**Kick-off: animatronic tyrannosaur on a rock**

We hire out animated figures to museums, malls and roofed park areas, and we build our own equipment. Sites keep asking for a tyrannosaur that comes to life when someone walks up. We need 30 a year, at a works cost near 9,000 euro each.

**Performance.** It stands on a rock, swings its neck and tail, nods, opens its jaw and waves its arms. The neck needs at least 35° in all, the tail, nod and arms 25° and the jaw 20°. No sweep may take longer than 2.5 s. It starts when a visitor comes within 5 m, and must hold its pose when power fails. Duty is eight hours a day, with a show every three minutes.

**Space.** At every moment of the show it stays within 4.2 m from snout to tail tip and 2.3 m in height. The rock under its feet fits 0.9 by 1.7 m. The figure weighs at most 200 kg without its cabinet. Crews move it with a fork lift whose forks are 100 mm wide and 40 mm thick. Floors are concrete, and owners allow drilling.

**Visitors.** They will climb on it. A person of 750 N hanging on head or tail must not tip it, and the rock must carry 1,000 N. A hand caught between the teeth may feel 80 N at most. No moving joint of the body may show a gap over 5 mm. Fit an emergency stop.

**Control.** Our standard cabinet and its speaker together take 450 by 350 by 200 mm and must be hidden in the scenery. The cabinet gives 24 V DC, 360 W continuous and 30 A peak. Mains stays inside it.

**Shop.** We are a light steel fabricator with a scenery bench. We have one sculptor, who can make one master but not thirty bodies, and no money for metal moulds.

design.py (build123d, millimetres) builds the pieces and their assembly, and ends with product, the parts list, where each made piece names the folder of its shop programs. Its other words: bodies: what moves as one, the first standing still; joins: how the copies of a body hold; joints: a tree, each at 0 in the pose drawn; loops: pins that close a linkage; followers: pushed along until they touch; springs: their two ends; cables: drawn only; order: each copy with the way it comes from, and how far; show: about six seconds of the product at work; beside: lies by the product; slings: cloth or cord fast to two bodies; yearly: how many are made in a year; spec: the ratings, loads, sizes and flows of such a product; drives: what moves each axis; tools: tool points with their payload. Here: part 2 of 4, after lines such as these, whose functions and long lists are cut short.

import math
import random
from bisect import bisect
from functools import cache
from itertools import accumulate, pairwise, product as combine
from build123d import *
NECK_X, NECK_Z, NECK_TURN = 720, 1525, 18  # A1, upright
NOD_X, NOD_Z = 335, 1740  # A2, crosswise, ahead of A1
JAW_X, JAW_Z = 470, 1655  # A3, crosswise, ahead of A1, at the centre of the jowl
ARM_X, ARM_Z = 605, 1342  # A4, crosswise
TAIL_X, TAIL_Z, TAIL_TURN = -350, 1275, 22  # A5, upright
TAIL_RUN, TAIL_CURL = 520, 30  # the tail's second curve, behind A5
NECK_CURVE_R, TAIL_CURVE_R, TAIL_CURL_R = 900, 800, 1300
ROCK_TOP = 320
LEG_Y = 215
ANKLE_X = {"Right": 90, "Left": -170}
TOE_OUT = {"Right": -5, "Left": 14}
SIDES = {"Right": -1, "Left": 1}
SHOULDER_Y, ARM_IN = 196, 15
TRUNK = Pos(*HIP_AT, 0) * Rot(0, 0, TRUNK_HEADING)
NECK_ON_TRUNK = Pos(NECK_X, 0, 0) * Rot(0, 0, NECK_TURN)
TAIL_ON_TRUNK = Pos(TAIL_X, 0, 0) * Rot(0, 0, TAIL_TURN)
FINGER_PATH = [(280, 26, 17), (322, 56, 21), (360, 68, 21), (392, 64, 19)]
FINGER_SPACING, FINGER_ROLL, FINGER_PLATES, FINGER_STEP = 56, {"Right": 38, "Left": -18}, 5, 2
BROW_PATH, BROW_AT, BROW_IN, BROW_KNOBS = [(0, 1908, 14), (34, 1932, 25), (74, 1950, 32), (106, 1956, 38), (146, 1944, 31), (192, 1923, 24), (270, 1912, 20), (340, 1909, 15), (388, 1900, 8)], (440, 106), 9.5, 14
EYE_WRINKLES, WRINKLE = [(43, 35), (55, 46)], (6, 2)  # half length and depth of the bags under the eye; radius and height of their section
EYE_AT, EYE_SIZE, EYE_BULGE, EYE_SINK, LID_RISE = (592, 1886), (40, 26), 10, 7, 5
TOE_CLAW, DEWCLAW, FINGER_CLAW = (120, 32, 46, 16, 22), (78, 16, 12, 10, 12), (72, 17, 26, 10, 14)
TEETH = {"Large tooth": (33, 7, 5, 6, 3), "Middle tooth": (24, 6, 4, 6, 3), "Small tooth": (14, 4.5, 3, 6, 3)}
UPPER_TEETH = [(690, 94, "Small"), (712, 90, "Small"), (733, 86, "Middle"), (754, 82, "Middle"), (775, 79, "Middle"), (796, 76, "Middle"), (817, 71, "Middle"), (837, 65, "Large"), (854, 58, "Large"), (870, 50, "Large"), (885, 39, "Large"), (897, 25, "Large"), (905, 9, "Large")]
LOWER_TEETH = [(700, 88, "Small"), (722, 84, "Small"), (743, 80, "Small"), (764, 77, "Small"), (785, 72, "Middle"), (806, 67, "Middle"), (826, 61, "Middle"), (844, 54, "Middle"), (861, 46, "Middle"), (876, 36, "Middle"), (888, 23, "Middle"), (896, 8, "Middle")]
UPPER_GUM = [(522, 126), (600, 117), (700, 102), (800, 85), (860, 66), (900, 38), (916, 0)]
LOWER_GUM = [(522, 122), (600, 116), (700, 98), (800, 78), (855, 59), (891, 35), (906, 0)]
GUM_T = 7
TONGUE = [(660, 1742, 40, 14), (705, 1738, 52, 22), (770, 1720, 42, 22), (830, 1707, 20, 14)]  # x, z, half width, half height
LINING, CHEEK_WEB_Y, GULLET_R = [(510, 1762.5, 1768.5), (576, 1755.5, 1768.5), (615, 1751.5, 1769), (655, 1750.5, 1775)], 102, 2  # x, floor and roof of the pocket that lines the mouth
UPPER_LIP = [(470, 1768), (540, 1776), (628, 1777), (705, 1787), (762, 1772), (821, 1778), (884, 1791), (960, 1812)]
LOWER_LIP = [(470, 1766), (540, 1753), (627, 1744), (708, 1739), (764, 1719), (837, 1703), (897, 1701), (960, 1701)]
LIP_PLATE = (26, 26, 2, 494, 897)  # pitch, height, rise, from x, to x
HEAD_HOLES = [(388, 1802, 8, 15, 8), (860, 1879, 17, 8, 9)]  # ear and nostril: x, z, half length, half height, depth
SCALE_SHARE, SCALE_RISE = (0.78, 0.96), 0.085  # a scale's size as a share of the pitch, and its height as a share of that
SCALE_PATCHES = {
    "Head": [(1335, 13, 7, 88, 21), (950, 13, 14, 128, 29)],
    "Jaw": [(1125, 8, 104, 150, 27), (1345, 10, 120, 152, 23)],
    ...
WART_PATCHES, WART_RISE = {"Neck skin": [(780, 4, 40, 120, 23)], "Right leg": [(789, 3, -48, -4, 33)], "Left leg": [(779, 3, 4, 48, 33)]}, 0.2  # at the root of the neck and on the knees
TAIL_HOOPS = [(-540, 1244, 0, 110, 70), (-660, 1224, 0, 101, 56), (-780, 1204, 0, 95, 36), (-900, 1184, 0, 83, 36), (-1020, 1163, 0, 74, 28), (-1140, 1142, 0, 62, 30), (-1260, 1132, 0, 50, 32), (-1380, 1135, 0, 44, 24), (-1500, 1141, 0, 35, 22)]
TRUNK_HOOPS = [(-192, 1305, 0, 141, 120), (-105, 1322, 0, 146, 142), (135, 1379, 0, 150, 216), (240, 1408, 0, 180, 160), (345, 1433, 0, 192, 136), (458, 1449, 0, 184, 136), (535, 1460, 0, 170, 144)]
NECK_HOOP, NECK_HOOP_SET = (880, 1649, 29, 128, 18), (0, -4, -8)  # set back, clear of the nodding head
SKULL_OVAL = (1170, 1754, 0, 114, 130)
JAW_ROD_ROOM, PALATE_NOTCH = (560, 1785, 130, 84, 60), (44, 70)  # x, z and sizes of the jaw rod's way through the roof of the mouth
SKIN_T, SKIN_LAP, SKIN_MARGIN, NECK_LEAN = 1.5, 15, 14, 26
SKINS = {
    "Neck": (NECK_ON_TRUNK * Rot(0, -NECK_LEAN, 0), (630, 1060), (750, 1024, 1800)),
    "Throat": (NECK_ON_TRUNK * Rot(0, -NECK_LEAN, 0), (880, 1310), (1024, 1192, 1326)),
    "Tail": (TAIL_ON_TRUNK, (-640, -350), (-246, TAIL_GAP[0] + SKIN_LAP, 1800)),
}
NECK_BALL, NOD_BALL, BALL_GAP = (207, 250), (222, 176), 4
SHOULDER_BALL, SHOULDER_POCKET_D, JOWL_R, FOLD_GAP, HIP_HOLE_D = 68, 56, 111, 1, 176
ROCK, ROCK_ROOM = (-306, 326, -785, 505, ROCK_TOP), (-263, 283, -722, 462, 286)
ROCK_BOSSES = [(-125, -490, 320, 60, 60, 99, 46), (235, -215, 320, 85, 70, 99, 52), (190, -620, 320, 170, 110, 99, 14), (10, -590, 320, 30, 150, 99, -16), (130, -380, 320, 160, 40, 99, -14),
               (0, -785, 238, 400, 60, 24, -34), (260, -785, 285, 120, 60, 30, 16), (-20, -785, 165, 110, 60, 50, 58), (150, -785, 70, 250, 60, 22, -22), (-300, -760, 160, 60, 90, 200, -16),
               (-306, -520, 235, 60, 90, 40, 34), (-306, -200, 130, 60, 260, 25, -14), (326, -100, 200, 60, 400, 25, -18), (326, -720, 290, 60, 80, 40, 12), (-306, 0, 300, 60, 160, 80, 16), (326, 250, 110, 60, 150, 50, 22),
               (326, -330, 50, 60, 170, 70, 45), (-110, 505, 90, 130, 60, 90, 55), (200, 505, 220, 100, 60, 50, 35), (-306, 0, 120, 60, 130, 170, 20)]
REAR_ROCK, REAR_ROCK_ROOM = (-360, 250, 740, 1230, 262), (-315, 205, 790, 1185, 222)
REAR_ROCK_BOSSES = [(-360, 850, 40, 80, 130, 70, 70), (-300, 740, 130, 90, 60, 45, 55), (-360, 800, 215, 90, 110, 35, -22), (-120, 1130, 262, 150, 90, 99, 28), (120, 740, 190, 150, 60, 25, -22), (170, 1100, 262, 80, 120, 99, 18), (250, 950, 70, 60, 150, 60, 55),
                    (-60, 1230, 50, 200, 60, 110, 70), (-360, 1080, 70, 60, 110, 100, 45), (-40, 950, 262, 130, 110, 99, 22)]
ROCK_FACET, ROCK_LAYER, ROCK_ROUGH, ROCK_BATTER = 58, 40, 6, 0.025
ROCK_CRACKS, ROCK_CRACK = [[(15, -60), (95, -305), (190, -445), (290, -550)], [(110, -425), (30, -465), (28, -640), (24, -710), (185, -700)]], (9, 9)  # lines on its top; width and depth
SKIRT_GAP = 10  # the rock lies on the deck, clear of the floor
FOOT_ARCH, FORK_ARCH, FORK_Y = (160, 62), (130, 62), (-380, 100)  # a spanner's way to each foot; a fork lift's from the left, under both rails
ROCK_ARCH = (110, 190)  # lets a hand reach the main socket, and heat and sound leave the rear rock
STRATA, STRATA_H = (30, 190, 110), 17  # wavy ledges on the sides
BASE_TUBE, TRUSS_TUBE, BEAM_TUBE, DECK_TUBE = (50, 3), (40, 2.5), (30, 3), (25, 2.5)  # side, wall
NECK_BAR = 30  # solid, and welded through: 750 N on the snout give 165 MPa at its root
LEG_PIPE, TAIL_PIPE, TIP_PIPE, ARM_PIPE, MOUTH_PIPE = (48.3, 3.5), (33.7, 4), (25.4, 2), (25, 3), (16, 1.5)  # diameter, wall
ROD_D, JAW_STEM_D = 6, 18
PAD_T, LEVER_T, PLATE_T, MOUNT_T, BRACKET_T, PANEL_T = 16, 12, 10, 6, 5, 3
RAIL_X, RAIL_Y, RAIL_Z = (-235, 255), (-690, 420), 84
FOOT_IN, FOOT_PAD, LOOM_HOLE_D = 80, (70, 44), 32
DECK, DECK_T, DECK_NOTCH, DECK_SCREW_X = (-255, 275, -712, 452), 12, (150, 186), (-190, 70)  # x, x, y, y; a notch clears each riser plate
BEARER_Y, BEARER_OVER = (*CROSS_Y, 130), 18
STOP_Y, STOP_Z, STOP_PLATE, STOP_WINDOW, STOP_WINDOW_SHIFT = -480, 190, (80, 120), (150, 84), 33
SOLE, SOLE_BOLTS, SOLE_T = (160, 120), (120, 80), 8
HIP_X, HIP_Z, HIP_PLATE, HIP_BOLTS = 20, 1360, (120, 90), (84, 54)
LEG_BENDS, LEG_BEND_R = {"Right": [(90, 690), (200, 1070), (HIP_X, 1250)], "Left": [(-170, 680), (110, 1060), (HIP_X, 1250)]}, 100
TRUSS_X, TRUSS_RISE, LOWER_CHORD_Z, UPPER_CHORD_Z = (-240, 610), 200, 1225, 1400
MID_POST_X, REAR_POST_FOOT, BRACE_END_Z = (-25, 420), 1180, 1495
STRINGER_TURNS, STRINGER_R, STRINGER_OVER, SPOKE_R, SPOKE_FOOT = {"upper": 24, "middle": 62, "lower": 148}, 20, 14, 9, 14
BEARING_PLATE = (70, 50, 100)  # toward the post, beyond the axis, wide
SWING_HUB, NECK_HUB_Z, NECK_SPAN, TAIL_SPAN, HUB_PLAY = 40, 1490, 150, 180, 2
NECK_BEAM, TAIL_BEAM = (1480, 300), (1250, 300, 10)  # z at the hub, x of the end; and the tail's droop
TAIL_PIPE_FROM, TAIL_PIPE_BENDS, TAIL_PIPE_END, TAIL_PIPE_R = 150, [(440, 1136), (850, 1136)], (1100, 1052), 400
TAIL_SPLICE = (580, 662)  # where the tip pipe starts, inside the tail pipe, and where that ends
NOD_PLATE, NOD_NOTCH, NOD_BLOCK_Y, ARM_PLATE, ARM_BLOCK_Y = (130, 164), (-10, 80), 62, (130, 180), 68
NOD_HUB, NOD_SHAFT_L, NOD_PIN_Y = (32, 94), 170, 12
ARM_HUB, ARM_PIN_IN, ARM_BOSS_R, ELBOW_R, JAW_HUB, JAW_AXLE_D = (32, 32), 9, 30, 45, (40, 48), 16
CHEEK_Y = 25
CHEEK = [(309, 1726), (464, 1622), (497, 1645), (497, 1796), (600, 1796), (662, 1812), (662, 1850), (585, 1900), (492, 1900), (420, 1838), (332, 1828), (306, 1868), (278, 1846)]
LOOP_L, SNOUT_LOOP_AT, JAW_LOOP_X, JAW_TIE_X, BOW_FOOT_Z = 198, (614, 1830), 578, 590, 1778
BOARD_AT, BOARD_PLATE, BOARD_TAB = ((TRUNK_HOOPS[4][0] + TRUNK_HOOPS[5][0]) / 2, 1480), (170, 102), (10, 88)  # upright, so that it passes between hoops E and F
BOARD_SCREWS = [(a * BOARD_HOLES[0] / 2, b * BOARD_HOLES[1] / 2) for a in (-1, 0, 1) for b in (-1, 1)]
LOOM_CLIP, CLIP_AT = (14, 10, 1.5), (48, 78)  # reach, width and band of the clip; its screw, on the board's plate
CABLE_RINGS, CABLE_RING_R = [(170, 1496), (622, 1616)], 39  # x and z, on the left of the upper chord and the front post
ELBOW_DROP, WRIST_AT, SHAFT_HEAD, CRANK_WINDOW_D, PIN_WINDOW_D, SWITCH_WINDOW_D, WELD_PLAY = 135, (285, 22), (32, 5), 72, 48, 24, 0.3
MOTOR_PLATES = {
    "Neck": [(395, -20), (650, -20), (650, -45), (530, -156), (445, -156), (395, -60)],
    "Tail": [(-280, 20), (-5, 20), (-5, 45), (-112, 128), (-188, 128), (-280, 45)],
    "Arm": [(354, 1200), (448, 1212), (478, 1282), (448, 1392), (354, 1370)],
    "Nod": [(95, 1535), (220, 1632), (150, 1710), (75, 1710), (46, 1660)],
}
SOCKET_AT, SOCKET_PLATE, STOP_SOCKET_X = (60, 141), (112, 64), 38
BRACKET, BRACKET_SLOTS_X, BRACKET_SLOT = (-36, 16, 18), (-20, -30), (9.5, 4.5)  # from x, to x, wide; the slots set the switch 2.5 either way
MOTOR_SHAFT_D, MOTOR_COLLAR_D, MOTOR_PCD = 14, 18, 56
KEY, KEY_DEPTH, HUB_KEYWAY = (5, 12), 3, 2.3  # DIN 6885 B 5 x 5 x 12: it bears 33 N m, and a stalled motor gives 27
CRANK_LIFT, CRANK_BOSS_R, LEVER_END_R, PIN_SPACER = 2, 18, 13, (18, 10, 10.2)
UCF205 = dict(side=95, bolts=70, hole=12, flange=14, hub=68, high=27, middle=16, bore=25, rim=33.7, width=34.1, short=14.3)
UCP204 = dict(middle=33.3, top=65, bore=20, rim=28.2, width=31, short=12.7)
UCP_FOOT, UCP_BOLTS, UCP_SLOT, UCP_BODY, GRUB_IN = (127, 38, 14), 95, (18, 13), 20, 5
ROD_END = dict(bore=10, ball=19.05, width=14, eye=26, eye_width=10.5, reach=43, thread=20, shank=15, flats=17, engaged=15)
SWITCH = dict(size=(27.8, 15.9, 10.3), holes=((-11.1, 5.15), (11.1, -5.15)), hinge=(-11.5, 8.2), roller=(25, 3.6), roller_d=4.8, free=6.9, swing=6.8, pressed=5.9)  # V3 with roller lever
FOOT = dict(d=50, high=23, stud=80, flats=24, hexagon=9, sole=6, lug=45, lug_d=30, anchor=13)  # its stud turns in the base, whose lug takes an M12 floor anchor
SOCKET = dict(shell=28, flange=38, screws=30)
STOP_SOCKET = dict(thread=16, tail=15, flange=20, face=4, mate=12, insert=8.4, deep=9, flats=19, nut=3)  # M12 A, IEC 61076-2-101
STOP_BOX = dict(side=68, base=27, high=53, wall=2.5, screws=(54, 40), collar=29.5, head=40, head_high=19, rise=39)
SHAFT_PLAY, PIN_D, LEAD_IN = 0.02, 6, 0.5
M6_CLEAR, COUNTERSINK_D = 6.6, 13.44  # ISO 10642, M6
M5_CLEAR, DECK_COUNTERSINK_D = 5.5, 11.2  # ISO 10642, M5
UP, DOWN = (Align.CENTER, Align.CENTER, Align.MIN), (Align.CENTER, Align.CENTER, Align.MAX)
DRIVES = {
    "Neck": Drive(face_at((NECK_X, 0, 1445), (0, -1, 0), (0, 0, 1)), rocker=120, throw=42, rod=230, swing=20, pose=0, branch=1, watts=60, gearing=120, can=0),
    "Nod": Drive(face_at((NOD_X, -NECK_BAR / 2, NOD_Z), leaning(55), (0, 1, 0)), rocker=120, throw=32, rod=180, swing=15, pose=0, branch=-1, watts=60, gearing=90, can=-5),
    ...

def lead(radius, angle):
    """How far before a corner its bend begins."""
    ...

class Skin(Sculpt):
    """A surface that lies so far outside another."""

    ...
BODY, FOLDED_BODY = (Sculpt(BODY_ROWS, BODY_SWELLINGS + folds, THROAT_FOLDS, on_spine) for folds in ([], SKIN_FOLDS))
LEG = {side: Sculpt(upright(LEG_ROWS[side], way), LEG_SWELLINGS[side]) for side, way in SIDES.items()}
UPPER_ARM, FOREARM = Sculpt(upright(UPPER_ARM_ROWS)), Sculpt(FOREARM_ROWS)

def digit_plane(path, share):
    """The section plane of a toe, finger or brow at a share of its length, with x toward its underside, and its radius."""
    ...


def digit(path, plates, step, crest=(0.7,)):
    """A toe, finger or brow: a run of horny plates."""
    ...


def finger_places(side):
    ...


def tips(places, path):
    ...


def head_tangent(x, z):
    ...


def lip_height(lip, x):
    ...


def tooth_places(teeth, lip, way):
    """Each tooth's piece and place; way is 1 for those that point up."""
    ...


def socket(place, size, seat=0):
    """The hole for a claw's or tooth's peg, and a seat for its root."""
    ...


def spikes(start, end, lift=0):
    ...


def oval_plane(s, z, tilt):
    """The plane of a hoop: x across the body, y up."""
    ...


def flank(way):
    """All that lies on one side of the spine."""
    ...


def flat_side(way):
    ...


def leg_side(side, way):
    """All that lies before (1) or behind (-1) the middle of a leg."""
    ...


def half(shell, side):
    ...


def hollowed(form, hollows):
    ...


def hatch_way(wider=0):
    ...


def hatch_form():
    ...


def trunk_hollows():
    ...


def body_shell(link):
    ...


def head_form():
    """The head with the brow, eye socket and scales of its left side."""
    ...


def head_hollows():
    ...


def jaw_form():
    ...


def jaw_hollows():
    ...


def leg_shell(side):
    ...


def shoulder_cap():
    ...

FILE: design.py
@cache
def arm_form(side):
    with BuildPart() as form:
        add(UPPER_ARM.solid(9, 4, 4))
        add(FOREARM.solid(13, 4, 4))
        add(scales("Arm"))
        add(Rot(-SIDES[side] * 90, 0, 0) * shoulder_cap())
        for place in finger_places(side):
            add(place * digit(FINGER_PATH, FINGER_PLATES, FINGER_STEP))
        add([socket(place, FINGER_CLAW) for place in tips(finger_places(side), FINGER_PATH)], mode=Mode.SUBTRACT)
    return form.part


def arm_hollows(side):
    with BuildPart() as room:
        with Locations(Rot(SIDES[side] * 90, 0, 0) * Pos(0, 0, -ARM_HUB[1] / 2 - 5)):
            Cylinder(SHOULDER_POCKET_D / 2, 2 * SHOULDER_BALL, align=UP)
        add(bent(arm_path(2), ARM_PIPE[0] + 0.2))
    return [room.part]


@cache
def arm_shell(side):
    return hollowed(arm_form(side), arm_hollows(side))


def lip_plates(lip, way):
    """The row of cushion-shaped plates along a lip."""
    pitch, high, rise, start, end = LIP_PLATE
    plates, x = [], start
    while x < end + way * 8:
        skin = head_tangent(x, lip_height(lip, x) + way * high / 2)
        along = (head_tangent(x + 4, lip_height(lip, x + 4) + way * high / 2).origin - skin.origin).normalized()
        seat = Plane(skin.origin, along - skin.z_dir * along.dot(skin.z_dir), skin.z_dir)
        plates.append(Solid.make_loft([Wire.make_rect(share * pitch, share * high, seat.offset(z)) for share, z in ((0.94, -rise), (0.5, rise))], ruled=True))
        x += pitch * along.X
    return plates


def eye_wrinkle(long, deep):
    """A ridge that curves under the eye and runs out at both ends."""
    radius, height = WRINKLE
    spots = [head_tangent(EYE_AT[0] + long * math.cos(math.radians(turn)), EYE_AT[1] - deep * math.sin(math.radians(turn))) for turn in range(0, 181, 15)]
    with BuildPart() as ridge:
        for before, skin, after in zip(spots, spots[1:], spots[2:]):
            sunk = radius + 1 if skin in (spots[1], spots[-2]) else radius - height
            with BuildSketch(Plane(skin.offset(-sunk).origin, -skin.z_dir, skin.z_dir.cross((after.origin - before.origin).cross(skin.z_dir)))):
                Circle(radius)
        loft()
    return ridge.solid()


@cache
def dome(size, rise, sink, lift):
    """One scale, with its rim sunk so far under z = 0, and grown all over by lift."""
    height = rise * size + sink
    radius = (size ** 2 / 4 + height ** 2) / (2 * height)
    with BuildPart() as part:
        with Locations((0, 0, rise * size - radius)):
            Sphere(radius + lift, rotation=(0, 90, 0))
        split(bisect_by=Plane.XY.offset(lift - sink))
    return part.solid()


@cache
def scales(part, lift=0):
    """The patches of domed scales on a part, in staggered rows."""
    sculpt = LEG[part.split()[0]] if part.endswith("leg") else FOLDED_BODY if part.endswith("skin") else FOREARM if part == "Arm" else BODY
    frame = NECK_ON_TRUNK.inverse() if part in ("Head", "Jaw") else Location()
    laid, hand = [], random.Random(part)
    patches = [(*patch, WART_RISE) for patch in WART_PATCHES.get(part, [])] + [(*patch, SCALE_RISE) for patch in SCALE_PATCHES[part]]
    for (start, rows, first, last, pitch, rise), way in combine(patches, (1, -1) if part in ("Neck skin", "Trunk", "Tail", "Arm") else (1,)):
        for row in range(rows):
            u = (start if part.endswith("leg") else sculpt.station(start, (first + last) / 2)) + row * pitch
            turn, stride = first, 0.5 if row % 2 else 0
            while (turn := turn + stride * (spacing := pitch / (sculpt.point(u, way * (turn + 3)) - sculpt.point(u, way * (turn + 2))).length)) < last:
                skin, stride, size = sculpt.tangent(u, way * turn), 1, round(pitch * hand.uniform(*SCALE_SHARE))
                at = (frame * skin.location).position
                if scaly(part, skin, at, size) and all((at - other).length > (size + its) / 2 + (SKIN_T if part.endswith("skin") else 0.5) for other, its, _ in laid):
                    sag = max(-skin.to_local_coords(sculpt.point(u + math.cos(k) * size / 2, way * turn + math.sin(k) * spacing / 2)).Z for k in range(13))
                    laid.append((at, size, frame * skin.location * dome(size, rise, math.ceil(2 * max(sag, 0) + 1) / 2, lift)))
    return [scale for *_, scale in laid]


def under_skin(at, margin, parts=tuple(SKINS)):
    spots = [(Plane(SKINS[part][0]).to_local_coords(at), *SKINS[part][2]) for part in parts]
    return any(start - margin < spot.X < end + margin and spot.Z < top + margin for spot, start, end, top in spots)


def scaly(part, skin, at, size):
    """Scales keep clear of the lips, jowl, brow, eye, ear, nostril, shoulder and the rims of the skin."""
    if part.endswith("skin"):
        return under_skin(at, -0.6 * size, part.split()[:1])
    if part in ("Head", "Jaw", "Trunk", "Tail") and under_skin(skin.origin, 0.6 * size):
        return False
    jowl = math.hypot(min(at.X - JAW_X, 0), at.Z - JAW_Z) - JOWL_R
    if part == "Jaw":
        return at.Z < lip_height(LOWER_LIP, at.X) - LIP_PLATE[1] - size / 2 and jowl < -size / 2
    if part == "Head":
        brow = Plane(brow_place()).to_local_coords(at)
        nape = 2 * NOD_BALL[0] * (1 - math.hypot((at.X - NOD_X) / NOD_BALL[0], at.Y / NOD_BALL[1], (at.Z - NOD_Z) / NOD_BALL[0]) * (at.X < NOD_X))
        room = [nape, jowl - 2, at.Y - 2 - 34 * (at.X < NOD_X), *(math.dist((at.X, at.Z), hole[:2]) - max(hole[2:]) for hole in [(*EYE_AT, EYE_WRINKLES[-1][0] + WRINKLE[0]), *HEAD_HOLES]),
                *((brow - plane.origin).length - radius - 1 for plane, radius in brow_sections())]
        return min(room) > size / 2 and (at.X < JAW_X or at.Z > lip_height(UPPER_LIP, at.X) + LIP_PLATE[1] + size / 2)
    return math.dist((at.X, at.Z), (ARM_X, ARM_Z)) > SHOULDER_BALL + size


def brow_place():
    return Pos(*BROW_AT, 0) * Rot(0, 0, -BROW_IN)


@cache
def brow_sections():
    return [digit_plane(BROW_PATH, k / 40) for k in range(41)]


# ---------------------------------------------------------------- foam pieces
def make_trunk_left():
    return hollowed(half(body_shell("trunk"), flank(1)), [hatch_way()])


def make_trunk_hatch():
    return hollowed(hatch_form(), trunk_hollows()[:1])


def make_trunk_right():
    return half(body_shell("trunk"), flank(-1))


def make_neck_left():
    return half(body_shell("neck"), flank(1))


def make_neck_right():
    return half(body_shell("neck"), flank(-1))


def make_tail_left():
    return half(body_shell("tail"), flank(1))


def make_tail_right():
    return half(body_shell("tail"), flank(-1))


def make_right_leg_front():
    return half(leg_shell("Right"), leg_side("Right", 1))


def make_right_leg_back():
    return half(leg_shell("Right"), leg_side("Right", -1))


def make_right_arm_outer():
    return half(arm_shell("Right"), flat_side(-1))


def make_right_arm_inner():
    return half(arm_shell("Right"), flat_side(1))


def make_left_leg_front():
    return half(leg_shell("Left"), leg_side("Left", 1))


def make_left_leg_back():
    return half(leg_shell("Left"), leg_side("Left", -1))


def make_left_arm_outer():
    return half(arm_shell("Left"), flat_side(1))


def make_left_arm_inner():
    return half(arm_shell("Left"), flat_side(-1))


@cache
def make_head_left():
    return half(hollowed(head_form(), head_hollows()), flat_side(1))


def make_head_right():
    return mirrored(make_head_left())


@cache
def make_jaw_left():
    return half(hollowed(jaw_form(), jaw_hollows()), flat_side(1))


def make_jaw_right():
    return mirrored(make_jaw_left())


def mirrored(piece):
    with BuildPart() as part:
        add(piece)
        mirror(about=Plane.XZ, mode=Mode.REPLACE)
    return part.part


def lip_band(lower, upper):
    """What lies between two lip lines, right across the head."""
    with BuildPart() as band:
        with BuildSketch(Plane.XZ.offset(-200), Plane.XZ.offset(200)):
            with BuildLine():
                Spline(lower)
                Spline(upper)
                Line(lower[0], upper[0])
                Line(lower[-1], upper[-1])
            make_face()
        loft(ruled=True)
    return band.part


def raised(lip, by):
    return [(x, z + by) for x, z in lip]


def gum(outline, lip, way):
    with BuildPart() as part:
        with BuildSketch(Plane.XY.offset(JAW_Z)):
            with BuildLine():
                edge = Spline(outline + [(x, -y) for x, y in outline[-2::-1]])
                Line(edge @ 0, edge @ 1)
            make_face()
        extrude(amount=200, dir=(0, 0, 1))
        add(lip_band(lip, raised(lip, way * GUM_T)), mode=Mode.INTERSECT)
    return part.part


def make_palate():
    with BuildPart() as part:
        add(gum(UPPER_GUM, UPPER_LIP, -1))
        with BuildSketch(Plane.XY.offset(JAW_Z)), Locations((UPPER_GUM[0][0], 0)):
            RectangleRounded(*PALATE_NOTCH, 12)
        extrude(amount=200, mode=Mode.SUBTRACT)
        add([socket(place, TEETH[tooth], GUM_T) for tooth, place in tooth_places(UPPER_TEETH, UPPER_LIP, -1)], mode=Mode.SUBTRACT)
    return part.part


def make_tongue():
    """The floor of the mouth with the tongue and the lower gum."""
    with BuildPart() as part:
        for x, z, wide, high in TONGUE:
            with BuildSketch(Plane.YZ.offset(x)), Locations((0, z)):
                Ellipse(wide, high)
        loft()
        add(lip_band(raised(LOWER_LIP, -200), raised(LOWER_LIP, GUM_T / 2)), mode=Mode.SUBTRACT)
        add(gum(LOWER_GUM, LOWER_LIP, 1))
        add([socket(place, TEETH[tooth], GUM_T) for tooth, place in tooth_places(LOWER_TEETH, LOWER_LIP, 1)], mode=Mode.SUBTRACT)
    return part.part


# ---------------------------------------------------------------- skin
@cache
def skin_form(part, way, lift):
    """What one side's skin is stretched over, with its folds, spikes and scales and a margin all round; lifted by its thickness, its outside."""
    frame, (start, end), _ = SKINS[part]
    horns = [] if part == "Throat" else spikes(start + 60, end - 60, lift)
    grain = [frame.inverse() * scale for scale in scales(f"{part} skin", lift)] if part != "Tail" else []
    with BuildPart() as form:
        add(frame.inverse() * Skin(FOLDED_BODY, lift).solid(6, 12, 6, BODY.station(start), BODY.station(end), seam=187 + 90 * way))
        add(skin_side(part, way, SKIN_MARGIN), mode=Mode.INTERSECT)
        add([frame.inverse() * horn for horn in horns] + [scale for scale in grain if way * scale.center().Y > 0])
    return form.part


def skin_side(part, way, wider=0):
    start, end, top = SKINS[part][2]
    return Solid.make_box(end - start + 2 * wider, 400 + 2 * wider, top + wider, Plane((start - wider, min(way, 0) * 400 - wider, 0)))


@cache
def skin_half(part, way):
    return hollowed(half(skin_form(part, way, SKIN_T), skin_side(part, way)), [skin_form(part, way, 0)])


def make_neck_skin_left():
    return skin_half("Neck", 1)


def make_neck_skin_right():
    return skin_half("Neck", -1)


def make_throat_skin_left():
    return skin_half("Throat", 1)


def make_throat_skin_right():
    return mirrored(make_throat_skin_left())


def make_tail_skin_left():
    return skin_half("Tail", 1)


def make_tail_skin_right():
    return skin_half("Tail", -1)


def lining_form(inset=0):
    with BuildPart() as form:
        for x, floor, roof in LINING:
            with BuildSketch(Plane.YZ.offset(max(x, LINING[0][0] + inset))), Locations((0, (floor + roof) / 2)):
                SlotOverall(2 * (CHEEK_WEB_Y - inset), roof - floor - 2 * inset)
        loft(ruled=True)
        if not inset:
            fillet(form.edges().group_by(Axis.X)[0], GULLET_R)
    return form.part


def make_mouth_lining():
    """A pocket whose sides are the cheek webs and whose end shuts the gullet. It is glued to palate and floor along a middle strip, and peels off both as the jaw opens."""
    return hollowed(lining_form(), [lining_form(SKIN_T)])


# ---------------------------------------------------------------- resin pieces
def horn(length, radius, hook, peg_d, peg_l, steps):
    """A claw or tooth along z, hooked toward x, on its peg."""
    with BuildPart() as part:
        for k in range(steps + 1):
            with BuildSketch(Plane.XY.offset(length * k / steps)), Locations((hook * (k / steps) ** 2, 0)):
                Circle(radius - (radius - 0.6 - radius / 30) * (k / steps) ** 1.8)
        loft(ruled=True)
        Cylinder(peg_d / 2, peg_l, align=DOWN)
        chamfer(part.edges().sort_by(Axis.Z)[0], LEAD_IN)
    return part.part


def make_toe_claw():
    return horn(*TOE_CLAW, 9)


def make_dewclaw():
    return horn(*DEWCLAW, 6)


def make_finger_claw():
    return horn(*FINGER_CLAW, 7)


def make_large_tooth():
    return horn(*TEETH["Large tooth"], 4)


def make_middle_tooth():
    return horn(*TEETH["Middle tooth"], 4)


def make_small_tooth():
    return horn(*TEETH["Small tooth"], 3)


def make_eye():
    with BuildPart() as part:
        for z, share in [(-EYE_SINK, 1), *((EYE_BULGE * math.sin(math.radians(a)), math.cos(math.radians(a))) for a in (0, 22, 44, 64, 82))]:
            with BuildSketch(Plane.XY.offset(z)):
                Ellipse(share * EYE_SIZE[0] / 2, share * EYE_SIZE[1] / 2)
        loft(ruled=True)
    return part.part


# ---------------------------------------------------------------- rocks
ANKLE = {side: TRUNK * Pos(ANKLE_X[side], way * LEG_Y, 0) for side, way in SIDES.items()}


def boulder(size, bosses, treads=()):
    """A chiselled block that stands on the floor; it is flat under each of the treads."""
    x0, x1, y0, y1, top = size
    nx, ny, nz, chisel = round((x1 - x0) / ROCK_FACET), round((y1 - y0) / ROCK_FACET), round(top / ROCK_LAYER), random.Random(top)

    @cache
    def corner(i, j, k):
        out = Vector((i == nx) - (i == 0), (j == ny) - (j == 0), k == nz)
        wander = [chisel.uniform(-0.28, 0.28) * (0 < n < last) for n, last in ((i, nx), (j, ny), (k, nz))]
        p = Vector(x0 + (x1 - x0) * (i + wander[0]) / nx, y0 + (y1 - y0) * (j + wander[1]) / ny, top * (k + wander[2]) / nz)
        rise = sum(height * math.exp(-((p.X - x) / a) ** 4 - ((p.Y - y) / b) ** 4 - ((p.Z - z) / c) ** 2) for x, y, z, a, b, c, height in bosses)
        rise += STRATA_H * (k < nz and (j > 0 or not treads)) * (0.3 + math.sin(p.Z / STRATA[0] + (p.X + p.Y) / STRATA[1]) * math.cos((p.X - p.Y) / STRATA[2]))
        p += out.normalized() * (rise + chisel.uniform(-ROCK_ROUGH, ROCK_ROUGH) + ROCK_BATTER * (top - p.Z) - 22 * (out.length - 1))
        return Vector(p.X, p.Y, top) if k == nz and any(math.hypot(p.X - t.X, p.Y - t.Y) < 175 for t in treads) else p

    cells = [[(i, j, nz), (i + 1, j, nz), (i + 1, j + 1, nz), (i, j + 1, nz)] for i in range(nx) for j in range(ny)]
    rim = [(i, 0) for i in range(nx)] + [(nx, j) for j in range(ny)] + [(i, ny) for i in range(nx, 0, -1)] + [(0, j) for j in range(ny, 0, -1)]
    cells += [[(*a, k), (*b, k), (*b, k + 1), (*a, k + 1)] for a, b in pairwise(rim + rim[:1]) for k in range(nz)]
    facets = [[(*a, 0) for a in rim[::-1]]]
    for a, b, c, d in cells:
        facets += chisel.choice([[(a, b, c), (a, c, d)], [(a, b, d), (b, c, d)]])
    return Solid(Shell([Face(Wire.make_polygon([corner(*at) for at in facet])) for facet in facets]))


def rock_room(size, arches):
    """An arch: x and y on the floor, its heading, its width and height."""
    x0, x1, y0, y1, top = size
    with BuildPart() as room:
        with BuildSketch(Plane.XY.offset(-5)), Locations(((x0 + x1) / 2, (y0 + y1) / 2)):
            RectangleRounded(x1 - x0, y1 - y0, 30)
        extrude(amount=top + 5, taper=1)
        for x, y, heading, (wide, high) in arches:
            with BuildSketch(Plane(Pos(x, y) * Rot(0, 0, heading) * Plane.YZ.location)):
                RectangleRounded(wide, 2 * high, 20)
            extrude(amount=120, both=True)
    return room.part


@cache
def rock_form():
    with BuildPart() as form:
        add(boulder(ROCK, ROCK_BOSSES, [(ANKLE[side] * Rot(0, 0, TOE_OUT[side] + turn) * Pos(x, 0, 0)).position for side in SIDES for x, turn in ((0, 0), (260, -20), (260, 20))]))
        with BuildSketch(Plane.XY.offset(ROCK_TOP - ROCK_CRACK[1])):
            for start, end in (run for crack in ROCK_CRACKS for run in pairwise(crack)):
                SlotArc(Edge.make_line(start, end), ROCK_CRACK[0])
        extrude(amount=100, mode=Mode.SUBTRACT)
        with BuildSketch(Plane(STOP_FACE)), Locations((STOP_WINDOW_SHIFT, 0)):
            RectangleRounded(*STOP_WINDOW, 12)
        extrude(amount=150, mode=Mode.SUBTRACT)
    return form.part


def feet():
    """Each foot's place, with its lug along x, toward the middle of the rail."""
    return [Pos(x, y + way * FOOT_IN) * Rot(0, 0, 90 * way) for x in RAIL_X for y, way in zip(RAIL_Y, (1, -1))]


def rock_hollows():
    with BuildPart() as holes:
        with BuildSketch(*(Plane(place).offset(ROCK_TOP) for place in ANKLE.values())):
            RectangleRounded(SOLE[0] + 4, SOLE[1] + 4, 20)
        extrude(amount=ROCK_TOP, both=True)
    arches = [(SOCKET_AT[0], ROCK[3], 90, ROCK_ARCH), *((ROCK[1], y, 0, FORK_ARCH) for y in FORK_Y)]
    arches += [(x, (foot * Pos(FOOT["lug"] / 2, 0)).position.Y, 0, FOOT_ARCH) for x in ROCK[:2] for foot in feet()[:2]]
    return [rock_room(ROCK_ROOM, arches), holes.part]


@cache
def rear_rock_form():
    return boulder(REAR_ROCK, REAR_ROCK_BOSSES)


def rear_rock_hollows():
    return [rock_room(REAR_ROCK_ROOM, [(SOCKET_AT[0], y, 90, ROCK_ARCH) for y in REAR_ROCK[2:4]])]


def make_rock():
    with BuildPart() as part:
        add(hollowed(rock_form(), rock_hollows()))
        split(bisect_by=Plane.XY.offset(SKIRT_GAP))
    return part.part


def make_rear_rock():
    """The cover of the control box and the speaker."""
    return hollowed(rear_rock_form(), rear_rock_hollows())


# ---------------------------------------------------------------- sawn tube
TRUSS_SLOPE = math.degrees(math.atan2(TRUSS_RISE, TRUSS_X[1] - TRUSS_X[0]))
CHORD_HALF = TRUSS_TUBE[0] / 2 / math.cos(math.radians(TRUSS_SLOPE))
RAIL_TOP, RISER_TOP = RAIL_Z + BASE_TUBE[0] / 2, ROCK_TOP - SOLE_T - LEVER_T
ARM_PLATE_Z, NOD_PLATE_Z = ARM_Z + UCP204["middle"], NOD_Z - UCP204["middle"] - PLATE_T
HIP_FACE_Y = LEG_Y - LEG_PIPE[0] / 2 - SOLE_T
BRACE_RUN = Vector(MID_POST_X[1] - TRUSS_TUBE[0] / 2 - HIP_X - BASE_TUBE[0] / 2, 0, BRACE_END_Z - HIP_Z)
NECK_BEAM_RUN = Vector(NECK_BEAM[1] - SWING_HUB / 2, 0, NOD_PLATE_Z - NECK_BEAM[0])
CROSS_L = RAIL_X[1] - RAIL_X[0] - BASE_TUBE[0]
DECK_Z, BEARER_X = ROCK_ROOM[4] - DECK_T, RAIL_X[0] - BEARER_OVER
DECK_SCREWS = list(combine(DECK_SCREW_X, BEARER_Y))


def slope(run):
    return math.degrees(math.atan2(run.Z, run.X))


def chord_z(x, start):
    return start + (x - TRUSS_X[0]) * math.tan(math.radians(TRUSS_SLOPE))


# Section, length along x, bevel at each end, and holes (x, diameter) through both walls.
SAWN = {
    "Base rail": (BASE_TUBE, RAIL_Y[1] - RAIL_Y[0], 0, 0, [(FOOT_IN, 18), (RAIL_Y[1] - RAIL_Y[0] - FOOT_IN, 18)]),
    "Cross member": (BASE_TUBE, CROSS_L, 0, 0, [(CROSS_L / 2, 6)]),
    "Loom member": (BASE_TUBE, CROSS_L, 0, 0, [(ANKLE["Left"].position.X - RAIL_X[0] - BASE_TUBE[0] / 2, LOOM_HOLE_D)]),
    "Riser": (BASE_TUBE, RISER_TOP - RAIL_TOP, 0, 0, []),
    "Deck post": (DECK_TUBE, DECK_Z - DECK_TUBE[0] - RAIL_TOP, 0, 0, [(70, 4)]),
    "Deck bearer": (DECK_TUBE, RAIL_X[1] + BEARER_OVER - BEARER_X, 0, 0, [(x - BEARER_X, 5) for x in DECK_SCREW_X]),
    "Hip beam": (BASE_TUBE, 2 * (HIP_FACE_Y - LEVER_T), 0, 0, [(60, 6)]),
    "Chord": (TRUSS_TUBE, math.hypot(TRUSS_RISE, TRUSS_X[1] - TRUSS_X[0]), TRUSS_SLOPE, TRUSS_SLOPE, [(70, 6)]),
    "Rear post": (TRUSS_TUBE, UPPER_CHORD_Z + 25 - REAR_POST_FOOT, 0, 0, []),
    "Front post": (TRUSS_TUBE, UPPER_CHORD_Z + TRUSS_RISE + 25 - ARM_PLATE_Z - PLATE_T, 0, 0, []),
    "Middle post": (TRUSS_TUBE, UPPER_CHORD_Z - LOWER_CHORD_Z - 2 * CHORD_HALF, -TRUSS_SLOPE, -TRUSS_SLOPE, [(20, 6)]),
    "Truss brace": (BEAM_TUBE, BRACE_RUN.length, slope(BRACE_RUN), slope(BRACE_RUN), [(50, 6)]),
    "Neck beam": ((NECK_BAR, 0), NECK_BEAM_RUN.length, slope(NECK_BEAM_RUN), slope(NECK_BEAM_RUN) - 90, []),
    "Tail beam": (TRUSS_TUBE, TAIL_BEAM[1] - SWING_HUB / 2, -TAIL_BEAM[2], 0, []),
}


def sawn(section, length, start, end, holes):
    side, wall = section
    with BuildPart() as part:
        with BuildSketch(Plane.YZ.offset(-side)):
            if wall:
                RectangleRounded(side, side, 2 * wall)
                RectangleRounded(side - 2 * wall, side - 2 * wall, wall, mode=Mode.SUBTRACT)
            else:
                Rectangle(side, side)
        extrude(amount=length + 2 * side)
        split(bisect_by=Plane((0, 0, 0), z_dir=Vector(1, 0, 0).rotate(Axis.Y, start)))
        split(bisect_by=Plane((length, 0, 0), z_dir=Vector(-1, 0, 0).rotate(Axis.Y, end)))
        for x, d in holes:
            with Locations((x, 0, 0)):
                Hole(d / 2)
    return part.part


def make_base_rail():
    return sawn(*SAWN["Base rail"])


def make_cross_member():
    return sawn(*SAWN["Cross member"])


def make_loom_member():
    return sawn(*SAWN["Loom member"])


def make_riser():
    return sawn(*SAWN["Riser"])


def make_deck_post():
    return sawn(*SAWN["Deck post"])


def make_deck_bearer():
    return sawn(*SAWN["Deck bearer"])


def make_hip_beam():
    return sawn(*SAWN["Hip beam"])


def make_chord():
    return sawn(*SAWN["Chord"])


def make_rear_post():
    return sawn(*SAWN["Rear post"])


def make_front_post():
    return sawn(*SAWN["Front post"])


def make_middle_post():
    return sawn(*SAWN["Middle post"])


def make_truss_brace():
    return sawn(*SAWN["Truss brace"])


def make_neck_beam():
    return sawn(*SAWN["Neck beam"])


def make_tail_beam():
    return sawn(*SAWN["Tail beam"])


# ---------------------------------------------------------------- bent rod and tube
def bend_line(points, radii):
    """Straights through the points, with an arc at each corner."""
    points, edges = [Vector(p) for p in points], []
    here = points[0]
    for before, corner, after, radius in zip(points, points[1:], points[2:], radii):
        come, go = (corner - before).normalized(), (after - corner).normalized()
        reach = lead(radius, come.get_angle(go))
        edges += [Edge.make_line(here, corner - come * reach), Edge.make_tangent_arc(corner - come * reach, come, corner + go * reach)]
        here = corner + go * reach
    return [*edges, Edge.make_line(here, points[-1])]


def flat_line(start, heading, moves):
    """A line in the XY plane: a number is a straight, (angle, radius) an arc to the right."""
    here, way, edges = Vector(start), Vector(heading), []
    for move in moves:
        if isinstance(move, tuple):
            centre = here + way.rotate(Axis.Z, -90) * move[1]
            edges.append(Edge.make_three_point_arc(here, *(centre + (here - centre).rotate(Axis.Z, -move[0] * share) for share in (0.5, 1))))
            way = way.rotate(Axis.Z, -move[0])
        else:
            edges.append(Edge.make_line(here, here + way * move))
        here = edges[-1] @ 1
    return edges


def hoop_path(oval, spoke_from):
    """A hoop whose one end is bent in as a spoke, which stands on the spine."""
    radius, straight = oval[3] - ROD_D / 2, oval[4]
    lean = math.asin(SPOKE_R / (radius - SPOKE_R))
    spoke = straight / 2 + (radius - SPOKE_R) * math.cos(lean) - spoke_from
    return flat_line((0, spoke_from), (0, 1), [spoke, (90 + math.degrees(lean), SPOKE_R), (90 - math.degrees(lean), radius), straight, (180, radius), straight, (90 - math.degrees(ROD_D / 2 / radius), radius)])


@cache
def spine_top(oval):
    """The height at which the upper chord or the tail pipe passes through a hoop, and its rise in degrees."""
    if oval in TRUNK_HOOPS:
        return chord_z(oval[0], UPPER_CHORD_Z) + CHORD_HALF, TRUSS_SLOPE
    plane, pipe = oval_plane(*oval[:3]), Wire(tail_pipe_path())
    at = bisect(range(32000), 0, key=lambda k: -plane.to_local_coords(pipe @ (k / 32000)).Z) / 32000
    rise = math.asin(-(pipe % at).Z)
    return (pipe @ at).Z + TAIL_PIPE[0] / 2 / math.cos(rise), math.degrees(rise)


def footed_hoop_path(oval):
    """A hoop whose spoke has its foot set square to the spine."""
    top, rise = spine_top(oval)
    square = Vector(0, SPOKE_FOOT).rotate(Axis.X, -rise)
    foot = Vector(0, top - oval[1] - square.Z * math.tan(math.radians(rise)), -square.Z)
    spoke, *ring = hoop_path(oval, foot.Y)
    return bend_line([foot, foot + square, spoke @ 1], [SPOKE_R]) + ring if abs(rise) > 1 else [spoke, *ring]


def stay_height(oval):
    """A stay lies across the spine just behind its hoop, and laps it at both ends."""
    top, rise = spine_top(oval)
    return top - oval[1] + ROD_D * (0.5 - math.sin(math.radians(rise))) / math.cos(math.radians(rise))


def stay_length(oval):
    return int(2 * math.sqrt((oval[3] - ROD_D / 2) ** 2 - max(stay_height(oval) - oval[4] / 2, 0) ** 2)) + 3


def stay_place(oval):
    return oval_plane(*oval[:3]).location * Pos(-stay_length(oval) / 2, stay_height(oval), -ROD_D) * Rot(0, 90, 0)


def neck_hoop_plane():
    return Plane(oval_plane(*NECK_HOOP[:3]).location * Pos(NECK_HOOP_SET) * Rot(0, 0, 180))


def neck_hoop_path():
    beam = Plane(NECK_ON_TRUNK * Pos(SWING_HUB / 2, 0, NECK_BEAM[0]) * Rot(0, -slope(NECK_BEAM_RUN), 0))
    hoop = neck_hoop_plane()
    square = -hoop.y_dir.dot(beam.z_dir)
    return hoop_path(NECK_HOOP, (beam.to_local_coords(hoop.origin).Z + NECK_BAR / 2 + ROD_D / 2 * math.sqrt(1 - square ** 2)) / square)

def stringer_path(turn, way):
    """A rod that lies on the outside of all the trunk's hoops."""
    up, across = math.cos(math.radians(turn)), way * math.sin(math.radians(turn))
    out = Vector(0, across, up)
    crossings = [Vector(x, 0, z + math.copysign(straight / 2, up)) + out * (radius - ROD_D / 2) for x, z, _, radius, straight in TRUNK_HOOPS]
    runs, points = [(b - a).normalized() for a, b in pairwise(crossings)], []
    for crossing, come, go in zip(crossings, runs[:1] + runs, runs + runs[-1:]):
        points.append(crossing + (come + go).cross(Vector(0, up, -across)).normalized() * ROD_D + (come - go) * ((come - go).length * STRINGER_R / 8))
    ends = [a + (a - b).normalized() * STRINGER_OVER for a, b in (points[:2], points[:-3:-1])]
    return bend_line([ends[0], *points[1:-1], ends[1]], [STRINGER_R] * len(points))


def leg_path(side):
    return bend_line([(x, 0, z) for x, z in [(ANKLE_X[side], ROCK_TOP), *LEG_BENDS[side], (HIP_X, HIP_Z + HIP_PLATE[1] / 2 - 15)]], [LEG_BEND_R] * 3)


def on_curl(*points):
    return [(TAIL_ON_TRUNK * Pos(-TAIL_RUN, 0, 0) * Rot(0, 0, TAIL_CURL) * Pos(-x, 0, z)).position for x, z in points]


def tail_pipe_path():
    on_beam = TAIL_ON_TRUNK * Pos(-SWING_HUB / 2, 0, TAIL_BEAM[0]) * Rot(0, -TAIL_BEAM[2], 0) * Pos(0, 0, (TRUSS_TUBE[0] + TAIL_PIPE[0]) / 2)
    corner = (TAIL_RUN + (TAIL_ON_TRUNK.inverse() * on_beam).position.X) / math.cos(math.radians(TAIL_BEAM[2]))
    points = [(on_beam * Pos(-x, 0, 0)).position for x in (TAIL_PIPE_FROM - SWING_HUB, corner)]
    return bend_line(points + on_curl(TAIL_PIPE_BENDS[0], (TAIL_SPLICE[1], TAIL_PIPE_BENDS[0][1])), [TAIL_CURL_R, TAIL_PIPE_R])


def tip_pipe_path(longer=0):
    start, corner, end = on_curl((TAIL_SPLICE[0], TAIL_PIPE_BENDS[1][1]), TAIL_PIPE_BENDS[1], TAIL_PIPE_END)
    return bend_line([start, corner, end + (end - corner).normalized() * longer], [TAIL_PIPE_R])


def arm_path(longer=0):
    elbow, wrist = Vector(0, 0, -ELBOW_DROP), Vector(WRIST_AT[0], 0, WRIST_AT[1])
    return bend_line([(0, 0, -ARM_HUB[0] / 2), elbow, wrist + (wrist - elbow).normalized() * longer], [ELBOW_R])


def loop_path():
    radius = CHEEK_Y + MOUNT_T + MOUTH_PIPE[0] / 2
    return flat_line((0, radius), (1, 0), [LOOP_L, (180, radius), LOOP_L])


def skull_bow_path():
    radius, foot = SKULL_OVAL[3] - ROD_D / 2, BOW_FOOT_Z - SKULL_OVAL[1]
    leg = [radius - SPOKE_R - CHEEK_Y - MOUNT_T, (90, SPOKE_R), SKULL_OVAL[4] / 2 - foot - SPOKE_R]
    return flat_line((-CHEEK_Y - MOUNT_T, foot), (-1, 0), [*leg, (180, radius), *leg[::-1]])


def cable_ring_path():
    """Open at one side, to lay the leads in."""
    return flat_line((ROD_D / 2, -12), (0, 1), [20, (180, CABLE_RING_R), 20, (140, CABLE_RING_R)])


def bent(path, d, wall=0):
    with BuildPart() as part:
        with BuildSketch(Plane(path[0] @ 0, z_dir=path[0] % 0)):
            Circle(d / 2)
            if wall:
                Circle(d / 2 - wall, mode=Mode.SUBTRACT)
        sweep(path=Wire(path))
    return part.part


def make_right_leg_pipe():
    return bent(leg_path("Right"), *LEG_PIPE)


def make_left_leg_pipe():
    return bent(leg_path("Left"), *LEG_PIPE)


def make_tail_pipe():
    return bent(tail_pipe_path(), *TAIL_PIPE)


def make_tip_pipe():
    return bent(tip_pipe_path(), *TIP_PIPE)


def make_arm_tube():
    return bent(arm_path(), *ARM_PIPE)


def make_mouth_loop():
    return bent(loop_path(), *MOUTH_PIPE)


def make_cable_ring():
    return bent(cable_ring_path(), ROD_D)


def make_skull_bow():
    return bent(skull_bow_path(), ROD_D)


def make_neck_hoop():
    return bent(neck_hoop_path(), ROD_D)


def make_trunk_hoop_a():
    return bent(footed_hoop_path(TRUNK_HOOPS[0]), ROD_D)


def make_trunk_hoop_b():
    return bent(footed_hoop_path(TRUNK_HOOPS[1]), ROD_D)


def make_trunk_hoop_c():
    return bent(footed_hoop_path(TRUNK_HOOPS[2]), ROD_D)


def make_trunk_hoop_d():
    return bent(footed_hoop_path(TRUNK_HOOPS[3]), ROD_D)


def make_trunk_hoop_e():
    return bent(footed_hoop_path(TRUNK_HOOPS[4]), ROD_D)


def make_trunk_hoop_f():
    return bent(footed_hoop_path(TRUNK_HOOPS[5]), ROD_D)


def make_trunk_hoop_g():
    return bent(footed_hoop_path(TRUNK_HOOPS[6]), ROD_D)


def make_tail_hoop_a():
    return bent(footed_hoop_path(TAIL_HOOPS[0]), ROD_D)


def make_tail_hoop_b():
    return bent(footed_hoop_path(TAIL_HOOPS[1]), ROD_D)


def make_tail_hoop_c():
    return bent(footed_hoop_path(TAIL_HOOPS[2]), ROD_D)


def make_tail_hoop_d():
    return bent(footed_hoop_path(TAIL_HOOPS[3]), ROD_D)


def make_tail_hoop_e():
    return bent(footed_hoop_path(TAIL_HOOPS[4]), ROD_D)


def make_tail_hoop_f():
    return bent(footed_hoop_path(TAIL_HOOPS[5]), ROD_D)


def make_tail_hoop_g():
    return bent(footed_hoop_path(TAIL_HOOPS[6]), ROD_D)


def make_tail_hoop_h():
    return bent(footed_hoop_path(TAIL_HOOPS[7]), ROD_D)


def make_tail_hoop_i():
    return bent(footed_hoop_path(TAIL_HOOPS[8]), ROD_D)


def make_right_upper_stringer():
    return bent(stringer_path(STRINGER_TURNS["upper"], -1), ROD_D)


def make_right_middle_stringer():
    return bent(stringer_path(STRINGER_TURNS["middle"], -1), ROD_D)


def make_right_lower_stringer():
    return bent(stringer_path(STRINGER_TURNS["lower"], -1), ROD_D)


def make_left_upper_stringer():
    return bent(stringer_path(STRINGER_TURNS["upper"], 1), ROD_D)


def make_left_middle_stringer():
    return bent(stringer_path(STRINGER_TURNS["middle"], 1), ROD_D)


def make_left_lower_stringer():
    return bent(stringer_path(STRINGER_TURNS["lower"], 1), ROD_D)


def sleeve(outside, bore, length, edge=0):
    """A ring or short tube that stands on z = 0."""
    with BuildPart() as part:
        Cylinder(outside / 2, length, align=UP)
        Hole(bore / 2)
        if edge:
            chamfer(part.edges().filter_by(GeomType.CIRCLE), edge)
    return part.part


def round_bar(d, length):
    with BuildPart() as part:
        Cylinder(d / 2, length, align=UP)
    return part.part


def make_trunk_stay_a():
    return round_bar(ROD_D, stay_length(TRUNK_HOOPS[0]))


def make_trunk_stay_b():
    return round_bar(ROD_D, stay_length(TRUNK_HOOPS[1]))


def make_trunk_stay_c():
    return round_bar(ROD_D, stay_length(TRUNK_HOOPS[2]))


def make_trunk_stay_d():
    return round_bar(ROD_D, stay_length(TRUNK_HOOPS[3]))


def make_trunk_stay_e():
    return round_bar(ROD_D, stay_length(TRUNK_HOOPS[4]))


def make_trunk_stay_f():
    return round_bar(ROD_D, stay_length(TRUNK_HOOPS[5]))


def make_trunk_stay_g():
    return round_bar(ROD_D, stay_length(TRUNK_HOOPS[6]))


def make_tail_stay_a():
    return round_bar(ROD_D, stay_length(TAIL_HOOPS[0]))


def make_tail_stay_c():
    return round_bar(ROD_D, stay_length(TAIL_HOOPS[2]))


def make_tail_stay_e():
    return round_bar(ROD_D, stay_length(TAIL_HOOPS[4]))


def make_tail_stay_g():
    return round_bar(ROD_D, stay_length(TAIL_HOOPS[6]))


def make_jaw_stem():
    return round_bar(JAW_STEM_D, JAW_TIE_X - MOUTH_PIPE[0] / 2 - JAW_X - JAW_HUB[0] / 2)


def make_jaw_tie():
    return sleeve(MOUTH_PIPE[0], MOUTH_PIPE[0] - 2 * MOUTH_PIPE[1], 2 * (CHEEK_Y + MOUNT_T))


# ---------------------------------------------------------------- laser-cut plates
def corners(size, centre=(0, 0)):
    return [(centre[0] + a * size[0] / 2, centre[1] + b * size[1] / 2) for a, b in ((1, 1), (-1, 1), (-1, -1), (1, -1))]


def plate(outline, radius, thickness, *holes):
    """A plate on z = 0; each entry of holes is a diameter and its places."""
    with BuildPart() as part:
        with BuildSketch() as flat:
            Polygon(*outline, align=None)
            fillet(flat.vertices(), radius)
        extrude(amount=thickness, dir=(0, 0, 1))
        for d, places in holes:
            with Locations(*places):
                Hole(d / 2)
    return part.part


def make_foot_pad():
    return plate(corners(FOOT_PAD), 8, PAD_T, (16, [(0, 0)]))


def make_riser_plate():
    return plate(corners(SOLE), 20, LEVER_T, (12, corners(SOLE_BOLTS)), (LOOM_HOLE_D, [(0, 0)]))


def make_sole_plate():
    return plate(corners(SOLE), 20, SOLE_T, (13.5, corners(SOLE_BOLTS)), (LOOM_HOLE_D, [(0, 0)]))


def make_hip_flange():
    return plate(corners(HIP_PLATE), 16, LEVER_T, (12, corners(HIP_BOLTS)))


def make_leg_flange():
    return plate(corners(HIP_PLATE), 16, SOLE_T, (13.5, corners(HIP_BOLTS)))


def make_bearing_plate():
    """Takes a UCF205 unit."""
    back, ahead, wide = BEARING_PLATE
    return plate(corners((back + ahead, wide), ((ahead - back) / 2, 0)), 14, PLATE_T, (10, corners((UCF205["bolts"],) * 2)), (UCF205["bore"] + 15, [(0, 0)]))


def make_arm_plate():
    """Takes two UCP204 blocks."""
    return plate(corners(ARM_PLATE), 14, PLATE_T, (10, corners((UCP_BOLTS, 2 * ARM_BLOCK_Y))))


def make_nod_plate():
    """Takes two UCP204 blocks; the skull swings in its notch."""
    (long, _), (root, notch) = NOD_PLATE, NOD_NOTCH
    return plate([*corners(NOD_PLATE), (long / 2, -notch / 2), (root, -notch / 2), (root, notch / 2), (long / 2, notch / 2)], 8, PLATE_T, (10, corners((UCP_BOLTS, 2 * NOD_BLOCK_Y))))


def make_board_plate():
    """Its tab, below the chord, takes the loom's clip."""
    (x, y), (tab_x, tab_y) = corners(BOARD_PLATE)[0], BOARD_TAB
    return plate([(x, tab_y), (tab_x, tab_y), (tab_x, y), (-x, y), (-x, -y), (x, -y)], 8, PANEL_T, (3, BOARD_SCREWS), (4, [CLIP_AT]))


def make_socket_plate():
    return plate(corners(SOCKET_PLATE), 4, PANEL_T, (3, corners((SOCKET["screws"],) * 2)), (SOCKET["shell"] + 0.5, [(0, 0)]), (STOP_SOCKET["thread"] + 0.3, [(STOP_SOCKET_X, 0)]))


def make_stop_plate():
    return plate(corners(STOP_PLATE, (0, RAIL_TOP + STOP_PLATE[1] / 2 - STOP_Z)), 4, MOUNT_T, (4, corners(STOP_BOX["screws"])))


def make_deck():
    x0, x1, y0, y1 = DECK
    right, left = (corners(DECK_NOTCH, tuple(ANKLE[side].position)) for side in SIDES)
    outline = [(x0, y0), (x1, y0), (x1, left[2][1]), left[2], left[1], (x1, left[1][1]), (x1, y1), (x0, y1), (x0, right[0][1]), right[0], right[3], (x0, right[3][1])]
    with BuildPart() as part:
        add(plate(outline, 20, DECK_T))
        with Locations(*((*at, DECK_T) for at in DECK_SCREWS)):
            CounterSinkHole(M5_CLEAR / 2, DECK_COUNTERSINK_D / 2, counter_sink_angle=90)
    return part.part


def make_leg_cap():
    """Holds the grommet where the loom leaves the left leg."""
    return sleeve(LEG_PIPE[0] - LEG_PIPE[1], LOOM_HOLE_D, PANEL_T)


def motor_screws(drive):
    return [drive.motor * place for place in PolarLocations(MOTOR_PCD / 2, 3, 90).local_locations]


def bracket_screws(drive):
    return [drive.bracket * Pos(x, 0) for x in BRACKET_SLOTS_X]


def make_switch_bracket():
    start, end, wide = BRACKET
    with BuildPart() as part:
        add(plate(corners((end - start, wide), ((start + end) / 2, 0)), 2.5, BRACKET_T, (3, SWITCH["holes"])))
        with BuildSketch(), Locations(*((x, 0) for x in BRACKET_SLOTS_X)):
            SlotOverall(*BRACKET_SLOT, rotation=90)
        extrude(amount=BRACKET_T, mode=Mode.SUBTRACT)
    return part.part


def in_drive(drive, points):
    """Points of a link, as seen on the drive's plate."""
    return [tuple(Plane(drive.frame).to_local_coords(Vector(p)))[:2] for p in points]


def motor_plate(drive, outline, *holes):
    with BuildPart() as part:
        add(plate(in_drive(drive, outline), 8, MOUNT_T, (MOTOR_COLLAR_D + 6.5, [drive.motor]), (4, bracket_screws(drive)), *holes))
        with Locations(*(Pos(0, 0, MOUNT_T) * place for place in motor_screws(drive))):
            CounterSinkHole(M6_CLEAR / 2, COUNTERSINK_D / 2, counter_sink_angle=90)
    return part.part


def make_neck_motor_plate():
    return motor_plate(DRIVES["Neck"], [(x, y, 0) for x, y in MOTOR_PLATES["Neck"]])


def make_tail_motor_plate():
    return motor_plate(DRIVES["Tail"], [(x, y, 0) for x, y in MOTOR_PLATES["Tail"]])


def make_arm_motor_plate():
    return motor_plate(DRIVES["Arm"], [(x, 0, z) for x, z in MOTOR_PLATES["Arm"]])


def make_nod_motor_plate():
    return motor_plate(DRIVES["Nod"], [(x, 0, z) for x, z in MOTOR_PLATES["Nod"]])


def cheek_holes():
    return [(d, in_drive(DRIVES["Jaw"], [(x, 0, z)])) for x, z, d in ((NOD_X, NOD_Z, NOD_HUB[0] + WELD_PLAY), (JAW_X, JAW_Z, M6_CLEAR))] + [(PIN_WINDOW_D, DRIVES["Jaw"].pins[1:])]


def make_skull_motor_plate():
    return motor_plate(DRIVES["Jaw"], [(x, 0, z) for x, z in CHEEK], *cheek_holes())


def make_skull_side_plate():
    """Its windows let in the jaw's crank, the pins and the screws that set the switch."""
    return plate(in_drive(DRIVES["Jaw"], [(x, 0, z) for x, z in CHEEK]), 8, MOUNT_T, *cheek_holes(), (CRANK_WINDOW_D, [DRIVES["Jaw"].motor]),
                 (SWITCH_WINDOW_D, [DRIVES["Jaw"].bracket * Pos(sum(BRACKET_SLOTS_X) / 2, 0)]))


def lever(length, boss, round_hole=0, square_hole=0, turn=0, keyed=False):
    """A crank or rocker, tapped M10 for its pin."""
    with BuildPart() as part:
        lean = math.asin((boss - LEVER_END_R) / length)
        with BuildSketch():
            Circle(boss)
            with Locations((length, 0)):
                Circle(LEVER_END_R)
            Polygon(*((x + r * math.sin(lean), way * r * math.cos(lean)) for x, r, way in ((0, boss, -1), (length, LEVER_END_R, -1), (length, LEVER_END_R, 1), (0, boss, 1))), align=None)
            Circle(round_hole / 2, mode=Mode.SUBTRACT) if round_hole else Rectangle(square_hole, square_hole, rotation=turn, mode=Mode.SUBTRACT)
            if keyed:
                Rectangle(round_hole / 2 + HUB_KEYWAY, KEY[0], align=(Align.MAX, Align.CENTER), mode=Mode.SUBTRACT)
        extrude(amount=LEVER_T)
        with Locations((length, 0)):
            Hole(ROD_END["bore"] / 2)
    return part.part


def crank(drive):
    """Its nose is the cam of the home switch; it turns counter-clockwise, and meets the roller from the hinge's side."""
    return lever(drive.throw, CRANK_BOSS_R, MOTOR_SHAFT_D, keyed=True)


def make_neck_crank():
    return crank(DRIVES["Neck"])


def make_nod_crank():
    return crank(DRIVES["Nod"])


def make_jaw_crank():
    return crank(DRIVES["Jaw"])


def make_arm_crank():
    return crank(DRIVES["Arm"])


def make_tail_crank():
    return crank(DRIVES["Tail"])


def make_neck_rocker():
    return lever(DRIVES["Neck"].rocker, SWING_HUB, square_hole=SWING_HUB + WELD_PLAY, turn=NECK_TURN)


def make_tail_rocker():
    return lever(DRIVES["Tail"].rocker, SWING_HUB, square_hole=SWING_HUB + WELD_PLAY, turn=TAIL_TURN)


def make_nod_rocker():
    return lever(DRIVES["Nod"].rocker, NOD_HUB[0] / 2 + LEVER_T, NOD_HUB[0] + WELD_PLAY)


def make_jaw_rocker():
    return lever(DRIVES["Jaw"].rocker, JAW_HUB[0] / 2 + LEVER_T, JAW_HUB[0] + WELD_PLAY)


def make_arm_rocker():
    return lever(DRIVES["Arm"].rocker, ARM_BOSS_R, square_hole=ARM_HUB[0] + WELD_PLAY, turn=-DRIVES["Arm"].pose)


# ---------------------------------------------------------------- shafts and hubs
ARM_SHAFT_L = 2 * SHOULDER_Y + ARM_HUB[1]
ROCKER_HUB_Y = TRUSS_TUBE[0] / 2 - ARM_HUB[1] / 2
ARM_PINS_Y = [y + way * (ARM_HUB[1] / 2 - ARM_PIN_IN) for y, way in ((-SHOULDER_Y, -1), (ROCKER_HUB_Y, -1), (SHOULDER_Y, 1))]


def plate_gap(span):
    return span - 2 * (UCF205["middle"] + PLATE_T)


def swing_shaft_length(span):
    return span + 2 * (UCF205["width"] - UCF205["short"])


def cross_drilled(blank, *heights, turn=0):
    with BuildPart() as part:
        add(blank)
        with Locations(*(Pos(0, 0, z) * Rot(0, 0, turn) * Rot(90, 0, 0) for z in heights)):
            Hole(PIN_D / 2)
    return part.part


def shaft(d, length, head=None):
    with BuildPart() as part:
        Cylinder((d - SHAFT_PLAY) / 2, length, align=UP)
        if head:
            with Locations((0, 0, length)):
                Cylinder(head[0] / 2, head[1], align=UP)
        ends = part.edges().filter_by(GeomType.CIRCLE).sort_by(Axis.Z)
        chamfer([ends[0], ends[-1]], 2 * LEAD_IN)
    return part.part


def square_hub(side, length, bore, pin):
    """Reamed once its link is welded."""
    with BuildPart() as part:
        Box(side, side, length, align=UP)
        Hole(bore / 2)
        chamfer(part.edges().filter_by(GeomType.CIRCLE), LEAD_IN)
    return cross_drilled(part.part, pin)


def swing_hub(span):
    length = plate_gap(span) - 2 * HUB_PLAY
    return SWING_HUB, length, UCF205["bore"], length / 2


SQUARE_HUBS = {"Neck hub": swing_hub(NECK_SPAN), "Tail hub": swing_hub(TAIL_SPAN), "Arm hub": (*ARM_HUB, UCP204["bore"], ARM_HUB[1] - ARM_PIN_IN)}


def make_neck_hub():
    return square_hub(*SQUARE_HUBS["Neck hub"])


def make_tail_hub():
    return square_hub(*SQUARE_HUBS["Tail hub"])
